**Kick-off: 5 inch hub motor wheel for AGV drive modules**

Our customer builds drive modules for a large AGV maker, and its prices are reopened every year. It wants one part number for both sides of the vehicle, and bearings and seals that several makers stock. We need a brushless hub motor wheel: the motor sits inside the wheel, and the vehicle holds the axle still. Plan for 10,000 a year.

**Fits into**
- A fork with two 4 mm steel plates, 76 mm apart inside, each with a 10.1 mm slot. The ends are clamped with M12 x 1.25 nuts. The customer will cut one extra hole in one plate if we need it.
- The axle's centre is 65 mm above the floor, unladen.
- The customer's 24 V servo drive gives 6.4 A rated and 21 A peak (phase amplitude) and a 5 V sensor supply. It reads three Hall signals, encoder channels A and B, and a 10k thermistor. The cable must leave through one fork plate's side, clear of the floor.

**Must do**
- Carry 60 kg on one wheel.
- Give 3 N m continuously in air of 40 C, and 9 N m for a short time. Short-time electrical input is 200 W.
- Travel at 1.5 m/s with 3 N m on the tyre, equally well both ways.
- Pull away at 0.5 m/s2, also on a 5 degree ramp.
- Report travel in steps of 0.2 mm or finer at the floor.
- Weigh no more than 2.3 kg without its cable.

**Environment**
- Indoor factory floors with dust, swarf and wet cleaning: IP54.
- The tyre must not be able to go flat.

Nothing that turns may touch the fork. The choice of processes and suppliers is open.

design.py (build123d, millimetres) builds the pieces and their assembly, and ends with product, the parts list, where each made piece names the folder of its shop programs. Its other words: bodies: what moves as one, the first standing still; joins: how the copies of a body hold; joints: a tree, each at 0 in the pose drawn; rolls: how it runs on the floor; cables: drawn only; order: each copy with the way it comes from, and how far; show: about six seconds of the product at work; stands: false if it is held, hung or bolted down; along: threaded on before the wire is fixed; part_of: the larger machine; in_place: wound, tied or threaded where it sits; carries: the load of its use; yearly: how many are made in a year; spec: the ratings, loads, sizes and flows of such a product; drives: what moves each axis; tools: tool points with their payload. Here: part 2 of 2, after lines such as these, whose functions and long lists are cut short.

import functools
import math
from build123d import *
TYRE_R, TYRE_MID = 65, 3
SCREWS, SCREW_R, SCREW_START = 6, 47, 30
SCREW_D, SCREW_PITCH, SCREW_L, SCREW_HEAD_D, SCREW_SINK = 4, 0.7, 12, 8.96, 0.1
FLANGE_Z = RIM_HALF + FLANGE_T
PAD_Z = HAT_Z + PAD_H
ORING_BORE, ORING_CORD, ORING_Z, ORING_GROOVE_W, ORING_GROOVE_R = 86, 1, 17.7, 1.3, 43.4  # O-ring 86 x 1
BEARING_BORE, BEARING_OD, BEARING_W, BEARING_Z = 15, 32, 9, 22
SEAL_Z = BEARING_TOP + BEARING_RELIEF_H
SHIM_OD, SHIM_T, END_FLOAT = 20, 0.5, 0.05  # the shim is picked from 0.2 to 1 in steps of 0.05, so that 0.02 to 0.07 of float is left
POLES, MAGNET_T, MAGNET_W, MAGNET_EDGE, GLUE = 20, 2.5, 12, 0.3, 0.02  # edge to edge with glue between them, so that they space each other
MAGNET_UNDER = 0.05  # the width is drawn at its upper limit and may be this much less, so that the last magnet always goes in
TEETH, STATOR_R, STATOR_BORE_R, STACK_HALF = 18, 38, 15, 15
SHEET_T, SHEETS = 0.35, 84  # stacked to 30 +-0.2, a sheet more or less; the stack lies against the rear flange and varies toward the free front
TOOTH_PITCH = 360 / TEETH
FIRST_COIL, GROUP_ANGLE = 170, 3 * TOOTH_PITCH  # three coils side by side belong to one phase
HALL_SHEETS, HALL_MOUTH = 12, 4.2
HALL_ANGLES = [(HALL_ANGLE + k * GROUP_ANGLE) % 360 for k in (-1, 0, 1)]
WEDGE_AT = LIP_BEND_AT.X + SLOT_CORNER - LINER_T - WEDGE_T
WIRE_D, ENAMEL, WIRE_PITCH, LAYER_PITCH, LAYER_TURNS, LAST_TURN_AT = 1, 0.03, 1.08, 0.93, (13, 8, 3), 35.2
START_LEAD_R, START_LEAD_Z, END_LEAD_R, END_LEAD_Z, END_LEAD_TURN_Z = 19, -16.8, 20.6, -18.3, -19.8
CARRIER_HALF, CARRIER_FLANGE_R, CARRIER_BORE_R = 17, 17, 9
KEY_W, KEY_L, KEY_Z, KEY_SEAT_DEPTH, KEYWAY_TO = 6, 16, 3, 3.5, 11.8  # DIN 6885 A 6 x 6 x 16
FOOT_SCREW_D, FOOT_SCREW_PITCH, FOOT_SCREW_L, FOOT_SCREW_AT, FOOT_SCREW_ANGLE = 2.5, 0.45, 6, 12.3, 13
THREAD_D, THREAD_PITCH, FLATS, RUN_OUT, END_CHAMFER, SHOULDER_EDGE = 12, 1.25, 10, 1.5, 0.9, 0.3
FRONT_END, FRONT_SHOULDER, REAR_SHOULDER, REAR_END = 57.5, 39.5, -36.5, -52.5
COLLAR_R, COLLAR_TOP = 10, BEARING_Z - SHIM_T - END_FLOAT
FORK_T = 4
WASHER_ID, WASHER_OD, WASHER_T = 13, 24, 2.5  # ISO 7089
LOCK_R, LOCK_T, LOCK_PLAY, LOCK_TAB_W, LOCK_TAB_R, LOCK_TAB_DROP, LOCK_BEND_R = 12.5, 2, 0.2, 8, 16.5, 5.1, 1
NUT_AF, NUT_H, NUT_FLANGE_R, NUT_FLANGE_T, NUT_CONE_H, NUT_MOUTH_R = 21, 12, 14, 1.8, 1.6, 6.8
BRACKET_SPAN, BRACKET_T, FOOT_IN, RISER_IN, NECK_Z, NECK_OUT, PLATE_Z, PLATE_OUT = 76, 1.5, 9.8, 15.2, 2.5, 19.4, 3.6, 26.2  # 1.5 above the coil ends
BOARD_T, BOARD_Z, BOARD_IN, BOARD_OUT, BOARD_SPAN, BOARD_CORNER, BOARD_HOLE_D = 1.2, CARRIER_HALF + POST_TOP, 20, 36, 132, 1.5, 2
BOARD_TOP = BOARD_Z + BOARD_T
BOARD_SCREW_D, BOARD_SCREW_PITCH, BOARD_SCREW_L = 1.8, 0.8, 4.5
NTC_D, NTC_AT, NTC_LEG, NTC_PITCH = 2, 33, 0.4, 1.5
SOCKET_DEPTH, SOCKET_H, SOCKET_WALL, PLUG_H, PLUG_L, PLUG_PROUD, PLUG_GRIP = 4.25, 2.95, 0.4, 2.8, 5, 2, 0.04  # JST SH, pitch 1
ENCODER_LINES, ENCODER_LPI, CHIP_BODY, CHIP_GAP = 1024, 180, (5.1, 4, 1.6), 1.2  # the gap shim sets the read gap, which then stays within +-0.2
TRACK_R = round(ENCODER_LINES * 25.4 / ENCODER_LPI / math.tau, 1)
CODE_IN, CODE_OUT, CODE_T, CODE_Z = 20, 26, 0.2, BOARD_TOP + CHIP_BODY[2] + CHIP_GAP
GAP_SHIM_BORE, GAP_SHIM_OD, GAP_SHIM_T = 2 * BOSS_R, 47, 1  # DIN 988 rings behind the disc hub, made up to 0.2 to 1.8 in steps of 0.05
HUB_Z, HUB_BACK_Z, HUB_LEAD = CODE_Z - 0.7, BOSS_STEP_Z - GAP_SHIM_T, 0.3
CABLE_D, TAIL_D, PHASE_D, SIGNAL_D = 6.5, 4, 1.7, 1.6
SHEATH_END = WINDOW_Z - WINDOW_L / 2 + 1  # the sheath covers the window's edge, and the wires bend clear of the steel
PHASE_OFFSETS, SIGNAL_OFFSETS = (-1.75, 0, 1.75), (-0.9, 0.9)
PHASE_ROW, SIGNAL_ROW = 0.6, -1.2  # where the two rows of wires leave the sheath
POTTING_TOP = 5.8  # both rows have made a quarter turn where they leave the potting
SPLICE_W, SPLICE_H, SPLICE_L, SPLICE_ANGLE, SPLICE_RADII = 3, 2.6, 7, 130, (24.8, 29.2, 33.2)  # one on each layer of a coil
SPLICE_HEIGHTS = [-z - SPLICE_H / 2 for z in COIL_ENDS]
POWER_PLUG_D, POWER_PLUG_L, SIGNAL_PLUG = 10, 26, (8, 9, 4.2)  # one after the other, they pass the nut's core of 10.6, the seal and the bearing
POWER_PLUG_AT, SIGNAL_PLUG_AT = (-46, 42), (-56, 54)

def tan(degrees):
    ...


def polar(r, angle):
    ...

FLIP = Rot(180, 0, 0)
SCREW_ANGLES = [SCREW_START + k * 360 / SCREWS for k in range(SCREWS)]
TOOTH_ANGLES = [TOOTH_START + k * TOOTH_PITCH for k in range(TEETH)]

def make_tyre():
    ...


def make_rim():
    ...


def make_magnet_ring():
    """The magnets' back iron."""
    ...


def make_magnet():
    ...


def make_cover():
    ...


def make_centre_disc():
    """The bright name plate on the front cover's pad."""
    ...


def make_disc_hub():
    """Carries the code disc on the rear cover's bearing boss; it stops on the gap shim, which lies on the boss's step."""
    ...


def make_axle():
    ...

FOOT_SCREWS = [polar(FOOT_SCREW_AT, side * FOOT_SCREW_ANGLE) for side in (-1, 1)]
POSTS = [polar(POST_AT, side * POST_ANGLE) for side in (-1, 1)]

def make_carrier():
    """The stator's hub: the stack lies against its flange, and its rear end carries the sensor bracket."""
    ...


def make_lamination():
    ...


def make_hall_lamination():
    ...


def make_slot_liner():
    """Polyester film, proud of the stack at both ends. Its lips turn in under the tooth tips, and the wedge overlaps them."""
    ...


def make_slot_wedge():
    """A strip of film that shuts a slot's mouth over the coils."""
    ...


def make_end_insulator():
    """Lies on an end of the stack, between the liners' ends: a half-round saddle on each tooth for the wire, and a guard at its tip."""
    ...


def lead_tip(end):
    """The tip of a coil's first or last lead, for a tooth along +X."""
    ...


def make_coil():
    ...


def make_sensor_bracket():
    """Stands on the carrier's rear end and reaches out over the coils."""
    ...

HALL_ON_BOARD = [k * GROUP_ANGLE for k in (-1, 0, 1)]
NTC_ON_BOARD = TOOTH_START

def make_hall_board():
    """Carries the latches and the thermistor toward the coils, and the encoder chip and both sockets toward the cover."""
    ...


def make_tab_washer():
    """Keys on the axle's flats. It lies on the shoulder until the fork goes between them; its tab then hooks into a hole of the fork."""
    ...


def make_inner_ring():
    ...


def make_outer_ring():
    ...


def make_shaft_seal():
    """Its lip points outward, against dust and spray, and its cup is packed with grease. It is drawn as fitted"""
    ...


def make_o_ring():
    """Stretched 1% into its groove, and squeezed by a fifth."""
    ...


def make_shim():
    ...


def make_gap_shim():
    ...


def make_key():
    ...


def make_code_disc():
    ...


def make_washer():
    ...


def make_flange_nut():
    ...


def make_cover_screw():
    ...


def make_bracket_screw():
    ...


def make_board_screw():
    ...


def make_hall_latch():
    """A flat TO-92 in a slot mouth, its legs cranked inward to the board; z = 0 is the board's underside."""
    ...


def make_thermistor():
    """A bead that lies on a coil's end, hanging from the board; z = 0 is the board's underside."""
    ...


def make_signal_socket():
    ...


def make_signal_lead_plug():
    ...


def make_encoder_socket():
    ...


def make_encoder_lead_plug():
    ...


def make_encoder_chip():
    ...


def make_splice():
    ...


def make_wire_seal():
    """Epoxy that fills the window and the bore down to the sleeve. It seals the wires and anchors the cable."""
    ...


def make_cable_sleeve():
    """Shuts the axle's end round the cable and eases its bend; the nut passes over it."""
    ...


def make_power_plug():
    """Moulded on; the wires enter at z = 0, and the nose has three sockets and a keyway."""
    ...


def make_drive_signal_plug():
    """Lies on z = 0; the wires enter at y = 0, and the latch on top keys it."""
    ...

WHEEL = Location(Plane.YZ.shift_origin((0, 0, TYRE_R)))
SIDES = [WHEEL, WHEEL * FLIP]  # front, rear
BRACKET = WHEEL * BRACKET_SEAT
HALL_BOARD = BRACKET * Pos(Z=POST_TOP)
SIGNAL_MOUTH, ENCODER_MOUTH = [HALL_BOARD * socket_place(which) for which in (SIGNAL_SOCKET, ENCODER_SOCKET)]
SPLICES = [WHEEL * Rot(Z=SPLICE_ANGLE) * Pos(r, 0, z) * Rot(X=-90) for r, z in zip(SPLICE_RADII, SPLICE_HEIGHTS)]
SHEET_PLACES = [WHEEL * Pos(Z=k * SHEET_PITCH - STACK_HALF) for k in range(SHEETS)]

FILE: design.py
if __name__ == "__main__":
    assembly = Compound(children=[
        WHEEL * make_axle(),  # Axle-1
        WHEEL * Location(Plane.ZX.offset(CARRIER_BORE_R - KEY_SEAT_DEPTH)) * Pos(KEY_Z, 0) * make_key(),  # Key-1
        WHEEL * make_carrier(),  # Carrier-1
        *[place * make_hall_lamination() for place in SHEET_PLACES[:HALL_SHEETS]],  # Hall lamination
        *[place * make_lamination() for place in SHEET_PLACES[HALL_SHEETS:]],  # Lamination
        *[WHEEL * Rot(Z=k * TOOTH_PITCH) * make_slot_liner() for k in range(TEETH)],  # Slot liner
        *[WHEEL * Rot(Y=turn) * Pos(Z=STACK_HALF) * make_end_insulator() for turn in (0, 180)],  # End insulator
        *[WHEEL * Rot(Z=a) * make_coil() for a in TOOTH_ANGLES],  # Coil
        *[WHEEL * Rot(Z=k * TOOTH_PITCH) * Pos(WEDGE_AT, 0) * Rot(Y=90) * make_slot_wedge() for k in range(TEETH)],  # Slot wedge
        BRACKET * make_sensor_bracket(),  # Sensor bracket-1
        *[BRACKET * Pos(*p, BRACKET_T) * make_bracket_screw() for p in FOOT_SCREWS],  # Bracket screw
        HALL_BOARD * make_hall_board(),  # Hall board-1
        *[HALL_BOARD * Rot(Z=a) * make_hall_latch() for a in HALL_ON_BOARD],  # Hall latch
        HALL_BOARD * Rot(Z=NTC_ON_BOARD) * Pos(NTC_AT, 0) * make_thermistor(),  # Thermistor-1
        HALL_BOARD * Pos(TRACK_R, 0, BOARD_T) * make_encoder_chip(),  # Encoder chip-1
        SIGNAL_MOUTH * make_signal_socket(),  # Signal socket-1
        SIGNAL_MOUTH * make_signal_lead_plug(),  # Signal lead plug-1
        ENCODER_MOUTH * make_encoder_socket(),  # Encoder socket-1
        ENCODER_MOUTH * make_encoder_lead_plug(),  # Encoder lead plug-1
        *[HALL_BOARD * Pos(*p, BOARD_T) * make_board_screw() for p in POSTS],  # Board screw
        *[place * make_splice() for place in SPLICES],  # Splice
        WHEEL * make_wire_seal(),  # Wire seal-1
        WHEEL * Pos(Z=REAR_END) * make_cable_sleeve(),  # Cable sleeve-1
        WHEEL * Pos(Z=COLLAR_TOP) * make_shim(),  # Shim-1
        *[side * Pos(Z=BEARING_Z) * make_inner_ring() for side in SIDES],  # Inner ring
        *[side * Pos(Z=BEARING_Z) * make_outer_ring() for side in SIDES],  # Outer ring
        WHEEL * make_rim(),  # Rim-1
        WHEEL * make_tyre(),  # Tyre-1
        WHEEL * make_magnet_ring(),  # Magnet ring-1
        *[WHEEL * Rot(Z=k * 360 / POLES) * make_magnet() for k in range(POLES)],  # Magnet
        *[side * make_cover() for side in SIDES],  # Cover
        *[side * Pos(Z=SEAL_Z) * make_shaft_seal() for side in SIDES],  # Shaft seal
        *[side * Pos(Z=ORING_Z) * make_o_ring() for side in SIDES],  # O-ring
        *[side * Pos(*polar(SCREW_R, a), FLANGE_Z - SCREW_SINK) * make_cover_screw() for side in SIDES for a in SCREW_ANGLES],  # Cover screw
        WHEEL * FLIP * Pos(Z=HUB_BACK_Z) * make_gap_shim(),  # Gap shim-1
        WHEEL * FLIP * make_disc_hub(),  # Disc hub-1
        WHEEL * FLIP * Pos(Z=CODE_Z) * make_code_disc(),  # Code disc-1
        WHEEL * Pos(Z=PAD_Z) * make_centre_disc(),  # Centre disc-1
        WHEEL * Pos(Z=FRONT_SHOULDER + LOCK_T) * make_washer(),  # Washer-1
        WHEEL * Pos(Z=FRONT_SHOULDER) * Rot(Z=90) * make_tab_washer(),  # Tab washer-1
        *[side * Pos(Z=z) * make_flange_nut() for side, z in zip(SIDES, (FRONT_SHOULDER + LOCK_T + WASHER_T, FORK_T - REAR_SHOULDER))],  # Flange nut
        Pos(*POWER_PLUG_AT, POWER_PLUG_D / 2) * Rot(Y=90) * make_power_plug(),  # Power plug-1
        Pos(*SIGNAL_PLUG_AT) * Rot(Z=-90) * make_drive_signal_plug(),  # Drive signal plug-1
    ])


def at(x, y, z):
    """A point of the wheel in the product's frame."""
    return [z, x, y + TYRE_R]


def run(corners):
    """Points and directions of a wire through its corners, each rounded as widely as its neighbours allow."""
    p = [Vector(*c) for c in corners]
    ways, lengths = [(b - a).normalized() for a, b in zip(p, p[1:])], [(b - a).length for a, b in zip(p, p[1:])]
    turn = [0, *[tan(a.get_angle(b) / 2) + 1e-6 for a, b in zip(ways, ways[1:])], 0]
    room = [length / (a + b) for length, a, b in zip(lengths, turn, turn[1:])]
    reach = [0, *[t * min(a, b) for t, a, b in zip(turn[1:], room, room[1:])], 0]
    spots = [(p[0], ways[0])]
    for k, way in enumerate(ways):
        for spot in (p[k] + way * reach[k], p[k + 1] - way * reach[k + 1]):
            if (spot - spots[-1][0]).length > 0.5:
                spots.append((spot, way))
    spots[-1] = (p[-1], ways[-1])
    return [["stator", [round(v, 2) for v in spot], [round(v, 3) for v in way]] for spot, way in spots]


def cable(d, finish, corners):
    return {"d": d, "finish": finish, "through": run(corners)}


def round_at(r, angle, z):
    return at(*polar(r, angle), z)


def lane(r, z, start, end):
    """Corners along an arc about the axle."""
    steps = max(math.ceil(abs(end - start) / 20), 1)
    return [round_at(r, start + (end - start) * k / steps, z) for k in range(steps + 1)]


def lead(angle, end):
    """The tip of a lead of the coil at that angle."""
    return at(*lead_tip(end).rotate(Axis.Z, angle))


def on(place, x, y, z):
    return list((place * Pos(x, y, z)).position)


def winding():
    """Three coils side by side are a group, wound + - +; a phase is two opposite groups in series, and the phases meet in a star."""
    firsts = [FIRST_COIL + k * GROUP_ANGLE for k in range(3)]
    crossover = [(18, 62, -16.8), (17.8, 83, -16.8), (17.8, 103, -17.4), (17.8, 123, -17.9), (18.2, 143, -18), (18.7, 160, -18.1)]  # radius, angle, height
    feeds = [[(21, 153, -19.6)], [(29, 170, -21.4), (28, 192, -21), (21.5, 207, -19.3)],
             [(33.2, 170, -22.3), (33, 200, -22.2), (32, 228, -22.1), (28, 250, -21.1), (21.5, 267, -19.6)]]
    links = []
    for a in [FIRST_COIL + k * GROUP_ANGLE for k in range(TEETH // 3)]:
        middle = a + TOOTH_PITCH
        links.append([lead(a, False), round_at(START_LEAD_R, middle - 1.5, START_LEAD_Z), lead(middle, False)])
        links.append([lead(middle, True), round_at(END_LEAD_R, middle, END_LEAD_Z - 0.5), lead(middle + TOOTH_PITCH, True)])
    for a, splice, feed in zip(firsts, SPLICES, feeds):
        links.append([on(splice, 0, 0, SPLICE_L / 2), on(splice, 0, 0, SPLICE_L / 2 + 3), *[round_at(*p) for p in feed], lead(a, True)])
        links.append([lead(a + 2 * TOOTH_PITCH, False), *[round_at(r, a + angle, z) for r, angle, z in crossover], lead(a + 180, True)])
    for last in [a + 180 + 2 * TOOTH_PITCH for a in firsts[:2]]:
        links.append([lead(last, False), *lane(17.9, START_LEAD_Z, last + 22, last + 54), lead(last + GROUP_ANGLE, False)])
    return [cable(WIRE_D, "copper", corners) for corners in links]


def out_of_axle(d, finish, x, row, onward, corners):
    """A wire from the end of the sheath: a quarter turn in the potting, onward out of the window, and through its corners."""
    level = SHEATH_END + POTTING_TOP - row
    top = at(x, POTTING_TOP, level)
    potted, free = run([at(x, row, SHEATH_END), at(x, row, level), top]), run([top, at(x, POTTING_TOP + onward, level), *corners])
    return {"d": d, "finish": finish, "through": potted + free[1:]}


def phase_wires():
    """Through the carrier's notch, under the bearing boss, then side by side over the coil ends to the splices."""
    wires = []
    for x, r, z, splice, finish in zip(PHASE_OFFSETS, SPLICE_RADII, SPLICE_HEIGHTS, SPLICES, ("yellow plastic", "green plastic", "blue plastic")):
        over = [at(x, 12.9, -18.6), at(x, r - 0.5, z + 0.05 * (r - 30))]
        wires.append(out_of_axle(PHASE_D, finish, x, PHASE_ROW, 2.2, [*over, on(splice, 0, 0, -SPLICE_L / 2 - 5), on(splice, 0, 0, -SPLICE_L / 2)]))
    return wires


def signal_wires():
    """Two leads, one to each end of the board; the longer one goes round on the carrier's end."""
    height = SOCKET_H / 2
    level = -BOARD_TOP - height
    ways = [[(14.6, 117, -18.6), *[(13.6, a, -18.6) for a in (160, 185, 210)], (15, 226, -18.8), (21, 238, -20), (29.5, 254, level), (32, 276, level)],
            [(15.3, 70, -19), (21, 71, -20), (31, 69, level), (32, 46, level)]]
    return [out_of_axle(SIGNAL_D, finish, x, SIGNAL_ROW, 3.4, [*[round_at(*p) for p in way], on(mouth, 0, PLUG_PROUD + 2, height), on(mouth, 0, PLUG_PROUD, height)])
            for x, way, mouth, finish in zip(SIGNAL_OFFSETS, ways, (ENCODER_MOUTH, SIGNAL_MOUTH), ("white plastic", "red plastic"))]


def supply_cable():
    """Out of the axle, twice round behind the wheel and down to the floor, where it parts into two tails."""
    loops = [(-87, 0, TYRE_R), (-77, 34, 48), (-91, 69, 56), (-90, 79, 96), (-94, 49, 116), (-100, 25, 109), (-102, 13, 92), (-83, 18, 48), (-96, 53, 44),
             (-90, 87, 61), (-82, 75, 99), (-87, 53, 119), (-94, 26, 118), (-92, -1, 103), (-83, -3, 74), (-83, 12, 46), (-111, 47, CABLE_D / 2)]
    parting = (-77, 47, CABLE_D / 2)
    tails = [cable(TAIL_D, "black rubber", [parting, (parting[0] + 6, *parting[1:]), (x - 6, y, height / 2), (x, y, height / 2)])
             for (x, y), height in ((POWER_PLUG_AT, POWER_PLUG_D), (SIGNAL_PLUG_AT, SIGNAL_PLUG[2]))]
    return [cable(CABLE_D, "black rubber", [at(0, 0, SHEATH_END), *loops, parting]), *tails]


def copies(name, count, first=1):
    return [f"{name}-{k}" for k in range(first, first + count)]


def put(names, way, travel):
    return {"put": names if isinstance(names, list) else [names], "from": way, "travel": travel}


FRONT, REAR, UP = [1, 0, 0], [-1, 0, 0], [0, 0, 1]
STACK = copies("Hall lamination", HALL_SHEETS) + copies("Lamination", SHEETS - HALL_SHEETS)
COILS, LINERS, WEDGES, MAGNETS = copies("Coil", TEETH), copies("Slot liner", TEETH), copies("Slot wedge", TEETH), copies("Magnet", POLES)
SURFACE_PARTS = ["Signal socket-1", "Encoder socket-1", "Encoder chip-1"]


def plug_in(name, mouth):
    return put(name, [round(v, 4) for v in mouth.y_axis.direction], PLUG_L)


def cover_group(k, inward, more=()):
    return {"group": f"cover {k}", "steps": [{"put": [f"Cover-{k}"]}, put(f"Shaft seal-{k}", inward, 25), put([f"Outer ring-{k}", f"Inner ring-{k}"], inward, 25),
                                             put(f"O-ring-{k}", inward, 10), *more]}


product = {
    "name": "AGV hub servo wheel, 5 inch, 24 V",
    "yearly": 10000,
    "pieces": {
        "Tyre": {"folder": "tyre", "material": "rubber NR", "finish": "#1c1c1d rubber"},
        "Rim": {"folder": "rim", "material": "aluminium A380", "finish": "#242425 paint", "inside": "aluminium"},
        "Cover": {"folder": "cover", "material": "aluminium A380", "finish": "#242425 paint"},
        "Centre disc": {"folder": "centre_disc", "material": "aluminium 5052-H32", "finish": "aluminium"},
        "Magnet ring": {"folder": "magnet_ring", "material": "mild steel S235", "finish": "zinc steel"},
        "Disc hub": {"folder": "disc_hub", "material": "aluminium 6061-T6", "finish": "aluminium"},
        "Axle": {"folder": "axle", "material": "steel C45", "finish": "zinc steel",
                 "threads": [{"male": True, "d": THREAD_D, "pitch": THREAD_PITCH, "from": [0, 0, a], "to": [0, 0, b]}
                             for a, b in ((FRONT_END, FRONT_SHOULDER + RUN_OUT), (REAR_END, REAR_SHOULDER - RUN_OUT))]},
        "Carrier": {"folder": "carrier", "material": "aluminium 6061-T6", "finish": "aluminium"},
        "Lamination": {"folder": "lamination", "material": "electrical steel M270-35A", "finish": "steel"},
        "Hall lamination": {"folder": "hall_lamination", "material": "electrical steel M270-35A", "finish": "steel"},
        "Slot liner": {"folder": "slot_liner", "material": "PET", "finish": "white plastic"},
        "Slot wedge": {"folder": "slot_wedge", "material": "PET", "finish": "white plastic"},
        "End insulator": {"folder": "end_insulator", "material": "PA6-GF30", "finish": "#e8e4d8 plastic"},
        "Coil": {"folder": "coil", "material": "copper", "finish": "copper"},  # 24 turns of 1.0 wire, 1.06 over its enamel, which is left out
        "Sensor bracket": {"folder": "sensor_bracket", "material": "PA6-GF30", "finish": "#e8e4d8 plastic"},
        "Hall board": {"folder": "hall_board", "material": "FR4", "finish": "green plastic"},
        "Tab washer": {"folder": "tab_washer", "material": "steel DC01", "finish": "zinc steel"},
        "Magnet": {"bought": f"NdFeB arc magnet N42H, 30 x 12 x 2.5, plated, width +0/-{MAGNET_UNDER} over the plating", "material": "NdFeB", "finish": "nickel", "grams": 6.7},
        "Inner ring": {"bought": "BEARING 6002"},
        "Outer ring": {"bought": "BEARING 6002"},
        "Shaft seal": {"bought": "shaft seal 15 x 23 x 3, NBR", "material": "rubber NBR", "finish": "black rubber", "grams": 1.3},
        "O-ring": {"bought": f"ORING {ORING_BORE}x{ORING_CORD}", "material": "rubber NBR"},
        "Shim": {"bought": f"shim washer {BEARING_BORE} x {SHIM_OD} x {SHIM_T}", "material": "spring steel", "finish": "steel", "grams": 0.5},
        "Gap shim": {"bought": f"shim ring DIN 988 {GAP_SHIM_BORE:g} x {GAP_SHIM_OD} x {GAP_SHIM_T}", "material": "steel", "finish": "steel", "grams": 5.1},
        "Key": {"bought": f"parallel key DIN 6885 A {KEY_W} x {KEY_W} x {KEY_L}", "material": "steel C45", "finish": "steel", "grams": 4.2},
        "Cover screw": {"bought": f"ISO10642 M{SCREW_D}x{SCREW_L}", "finish": "blackened steel"},
        "Bracket screw": {"bought": f"ISO7045 M{FOOT_SCREW_D}x{FOOT_SCREW_L}"},
        "Board screw": {"bought": f"thread-forming pan-head screw for plastics, WN 1412 K18 x {BOARD_SCREW_L}", "material": "steel", "finish": "zinc steel", "grams": 0.15,
                        "threads": [{"male": True, "d": BOARD_SCREW_D, "pitch": -BOARD_SCREW_PITCH, "from": [0, 0, 0], "to": [0, 0, -BOARD_SCREW_L]}]},
        "Washer": {"bought": "ISO7089 M12", "finish": "zinc steel"},
        "Flange nut": {"bought": "flange nut M12 x 1.25, 21 across flats", "material": "steel", "finish": "zinc steel", "grams": 29,
                       "threads": [{"male": False, "d": THREAD_D, "pitch": THREAD_PITCH, "from": [0, 0, 0], "to": [0, 0, NUT_H]}]},
        "Code disc": {"bought": f"reflective code disc, {ENCODER_LINES} lines, 52 x 40 x 0.2", "material": "stainless steel", "finish": "chrome", "grams": 1.4},
        "Encoder chip": {"bought": "reflective optical encoder AEDR-8300, 180 lpi, A and B, 5 V 20 mA", "material": "epoxy", "finish": "black plastic", "grams": 0.1},
        "Hall latch": {"bought": "Hall latch SS41F, flat TO-92, 5 V 6 mA", "material": "epoxy", "finish": "black plastic", "grams": 0.1},
        "Thermistor": {"bought": "NTC bead 10k B3950", "material": "epoxy", "finish": "black plastic", "grams": 0.1},
        "Signal socket": {"bought": "socket JST SM05B-SRSS-TB, 5 ways, 1 A", "material": "PA6", "finish": "#efe9d8 plastic", "grams": 0.1},
        "Signal lead plug": {"bought": "keyed plug JST SHR-05V-S, 5 ways, 1 A", "material": "PA6", "finish": "white plastic", "grams": 0.1},
        "Encoder socket": {"bought": "socket JST SM04B-SRSS-TB, 4 ways, 1 A", "material": "PA6", "finish": "#efe9d8 plastic", "grams": 0.1},
        "Encoder lead plug": {"bought": "keyed plug JST SHR-04V-S, 4 ways, 1 A", "material": "PA6", "finish": "white plastic", "grams": 0.1},
        "Splice": {"bought": "crimp splice 1 to 2.5 mm2, 27 A, in glass-braid sleeve", "material": "copper", "finish": "white plastic", "grams": 0.4},
        "Wire seal": {"bought": "two-part epoxy potting compound", "material": "epoxy", "finish": "black plastic", "grams": 0.8},
        "Cable sleeve": {"bought": "cable grommet sleeve for 6.5 cable", "material": "rubber NBR", "finish": "black rubber", "grams": 0.4},
        "Power plug": {"bought": "keyed round power plug, 3 ways, 2 mm contacts, 15 A, 30 A peak", "material": "PA6", "finish": "black plastic", "grams": 3},
        "Drive signal plug": {"bought": "keyed signal plug, 2 x 5 ways, pitch 1.25, 1 A", "material": "PA6", "finish": "black plastic", "grams": 0.5},
    },
    "bodies": {
        "stator": ["Axle-1"],
        "wheel": ["Rim-1", "Tyre-1", "Magnet ring-1", *MAGNETS, *copies("Cover", 2), *copies("Outer ring", 2), *copies("Shaft seal", 2), *copies("O-ring", 2),
                  *copies("Cover screw", 2 * SCREWS), "Gap shim-1", "Disc hub-1", "Code disc-1", "Centre disc-1"],
    },
    "joins": [
        ["Tyre-1", "Rim-1", "overmould"], *[[m, "Magnet ring-1", "glue"] for m in MAGNETS],
        ["Magnet ring-1", "Rim-1", "press"],  # cold, down to the shoulder, with retaining compound
        *[[f"Outer ring-{k}", f"Cover-{k}", "press"] for k in (1, 2)],  # with retaining compound, against creep in a hot cover
        *[[f"Shaft seal-{k}", f"Cover-{k}", "press"] for k in (1, 2)],
        ["Disc hub-1", "Cover-2", "glue"], ["Code disc-1", "Disc hub-1", "glue"], ["Centre disc-1", "Cover-1", "glue"],
        ["Carrier-1", "Axle-1", "press"], ["Cable sleeve-1", "Axle-1", "press"], ["Wire seal-1", "Axle-1", "glue"],
        *[[a, b, "glue"] for a, b in zip(["Carrier-1", *STACK], STACK)],  # varnish bonds sheet to sheet, and the whole stack is bonded on the carrier
        ["End insulator-1", STACK[-1], "glue"], ["End insulator-2", STACK[0], "glue"], *[[wedge, liner, "glue"] for wedge, liner in zip(WEDGES, LINERS)],  # by the winding's varnish
        *[[coil, "End insulator-1", "linked"] for coil in COILS],
        *[[splice, COILS[TOOTH_ANGLES.index(SPLICE_ANGLE)], "glue"] for splice in copies("Splice", 3)],  # bedded in silicone on a coil's end
        *[[part, "Hall board-1", "solder"] for part in (*copies("Hall latch", 3), "Thermistor-1", *SURFACE_PARTS)],
        # Epoxy beds each latch on its slot's wedge and between the tooth tips; it is pressed in under the teeth's crown while this sets
        *[[latch, WEDGES[round(a / TOOTH_PITCH)], "glue"] for latch, a in zip(copies("Hall latch", 3), reversed(HALL_ANGLES))],
        *[[f"{name} lead plug-1", f"{name} socket-1", "press"] for name in ("Signal", "Encoder")],  # friction locks that pull out by hand
    ],
    "joints": [{"name": "wheel", "type": "hinge", "on": "stator", "moves": "wheel", "at": at(0, 0, 0), "axis": FRONT}],
    # 144 turns a phase link 0.032 Wb: 410 rpm unloaded at 24 V. With warm magnets and the teeth's saturation, a phase amplitude of 6.4 A gives 3.0 N m,
    # 13.5 A give 6.3, 20 A give 9.1 and 21 A give 9.5. 60 kg at 0.5 m/s2 ask 2.8 N m on the level, and 6.3 N m on a ramp of 5 degrees.
    # A phase has 0.28 ohm. The rated torque loses 24 W when hot: in air of 40 C the winding settles near 95 C, the shell near 70 C and the board near 82 C.
    # More torque is for a short time (the peak warms the coils by 2 K a second); the drive cuts back at 95 C on the thermistor, which keeps the board's parts under their 85 C.
    "drives": [{"joint": "wheel", "by": ["Lamination-28", "Magnet-1"], "rated": 3, "peak": 9, "speed": 400 * 6, "brake": False}],
    "tools": [{"on": "Axle-1", "at": at(0, 0, TYRE_MID), "payload_kg": 60}],  # the vehicle's share, which bears on both ends of the axle
    "rolls": {"along": [0, -1, 0], "wheels": [["wheel", "Tyre-1"]], "driven_by": "wheel"},
    # Rails; the servo drive, its fuse, and the stop button with its contactor belong to the vehicle.
    #   24 V, 6.4 A rated and 21 A peak, from the drive's bridge: power plug, three 1 mm2 phase wires (yellow, green, blue), splices, coils in star.
    #   5 V, 60 mA, from the drive's encoder supply: drive signal plug, five-wire lead, signal socket on the Hall board.
    # Hall latches U, V, W: Hall board, signal socket, five-wire lead, the drive's Hall inputs, with no offset.
    # Encoder A and B, and the thermistor: Hall board, encoder socket, four-wire lead, the drive's encoder and temperature inputs.
    # There is no brake: the drive brakes through the phases.
    # Dabs of silicone hold the leads and the thermistor to the coil ends; they are left out
    "cables": [*supply_cable(), *phase_wires(), *signal_wires(), *winding()],

    # The cover and bracket screws, and the nuts once the fork is on, take threadlocker.
    # The cable comes finished and tested, with its sleeve and all four plugs; its inner end goes in through the bore, the longer lead first.
    "order": [
        {"group": "core", "steps": [
            {"put": ["Carrier-1"]}, *[put(sheet, FRONT, 35) for sheet in STACK], put(LINERS, FRONT, 35),
            put("End insulator-1", FRONT, 10), put("End insulator-2", REAR, 10), *[{"put": [coil], "in_place": "wound"} for coil in COILS], put(WEDGES, FRONT, 40)]},
        {"group": "hall", "steps": [{"put": ["Hall board-1"]}, put(SURFACE_PARTS, REAR, 10), put([*copies("Hall latch", 3), "Thermistor-1"], FRONT, 10)]},
        cover_group(1, REAR, [put("Centre disc-1", FRONT, 10)]),
        {"put": ["Axle-1"]}, put("Key-1", UP, 10), put("@core", REAR, 80),
        put("Sensor bracket-1", REAR, 45), put(copies("Bracket screw", 2), REAR, 45), put("@hall", REAR, 45), put(copies("Board screw", 2), REAR, 35),
        put("Cable sleeve-1", REAR, 10), put(["Power plug-1", "Drive signal plug-1"], UP, 20), *[put(splice, REAR, 40) for splice in copies("Splice", 3)],
        plug_in("Signal lead plug-1", SIGNAL_MOUTH), plug_in("Encoder lead plug-1", ENCODER_MOUTH),
        {"put": ["Wire seal-1"], "in_place": "poured"},
        # The read gap is set for each wheel. A gauge reads the chip's top from the axle's rear bearing shoulder, and the disc's face from the rear inner ring,
        # with the hub dry on the boss's step. The gap shim takes up what they differ by beyond CHIP_GAP; the hub is bonded down on it, and this cover stays with this stator.
        {"group": "code wheel", "steps": [{"put": ["Disc hub-1"]}, put("Code disc-1", FRONT, 20)]},
        cover_group(2, FRONT, [put("Gap shim-1", FRONT, 20), put("@code wheel", FRONT, 20)]),
        {"group": "rotor", "steps": [
            {"put": ["Rim-1"]}, {"put": ["Tyre-1"], "in_place": "poured"},  # pressed and cured on the rim
            put("Magnet ring-1", FRONT, 45), *[put(magnet, FRONT, 45) for magnet in MAGNETS],  # each slides in along its neighbour, which draws it close
            put("@cover 2", REAR, 20), put(copies("Cover screw", SCREWS, SCREWS + 1), REAR, 30)]},
        # A press holds axle and rim against the magnets' pull. A guide sleeve, 14.9 across and 40 long, is screwed on the rear thread for this step:
        # the bearing rides on it 24 before the magnets reach the stack, and it takes the seal over the thread. It is a tool
        put("@rotor", REAR, 90), put("Shim-1", FRONT, 45), put("@cover 1", FRONT, 50), put(copies("Cover screw", SCREWS), FRONT, 45),
        put("Tab washer-1", FRONT, 25), put("Washer-1", FRONT, 25), put("Flange nut-1", FRONT, 20), put("Flange nut-2", REAR, 25),
    ],
    "show": [{"move": {"wheel": 360}, "seconds": 2}, {"move": {"wheel": -180}, "seconds": 2.5}, {"move": {"wheel": 0}, "seconds": 1.5}],
    "carries": [{"on": ["Axle-1"], "newtons": 600}],
    "stands": False,
    "part_of": "AGV",
    "spec": {"grams": 2000, "volts": 24, "ip": 54, "mates": [["Axle-1", "M12x1.25"]],
             "watts": 200,
             "loads": [{"joint": "wheel", "newton_metres": 9}]},
}
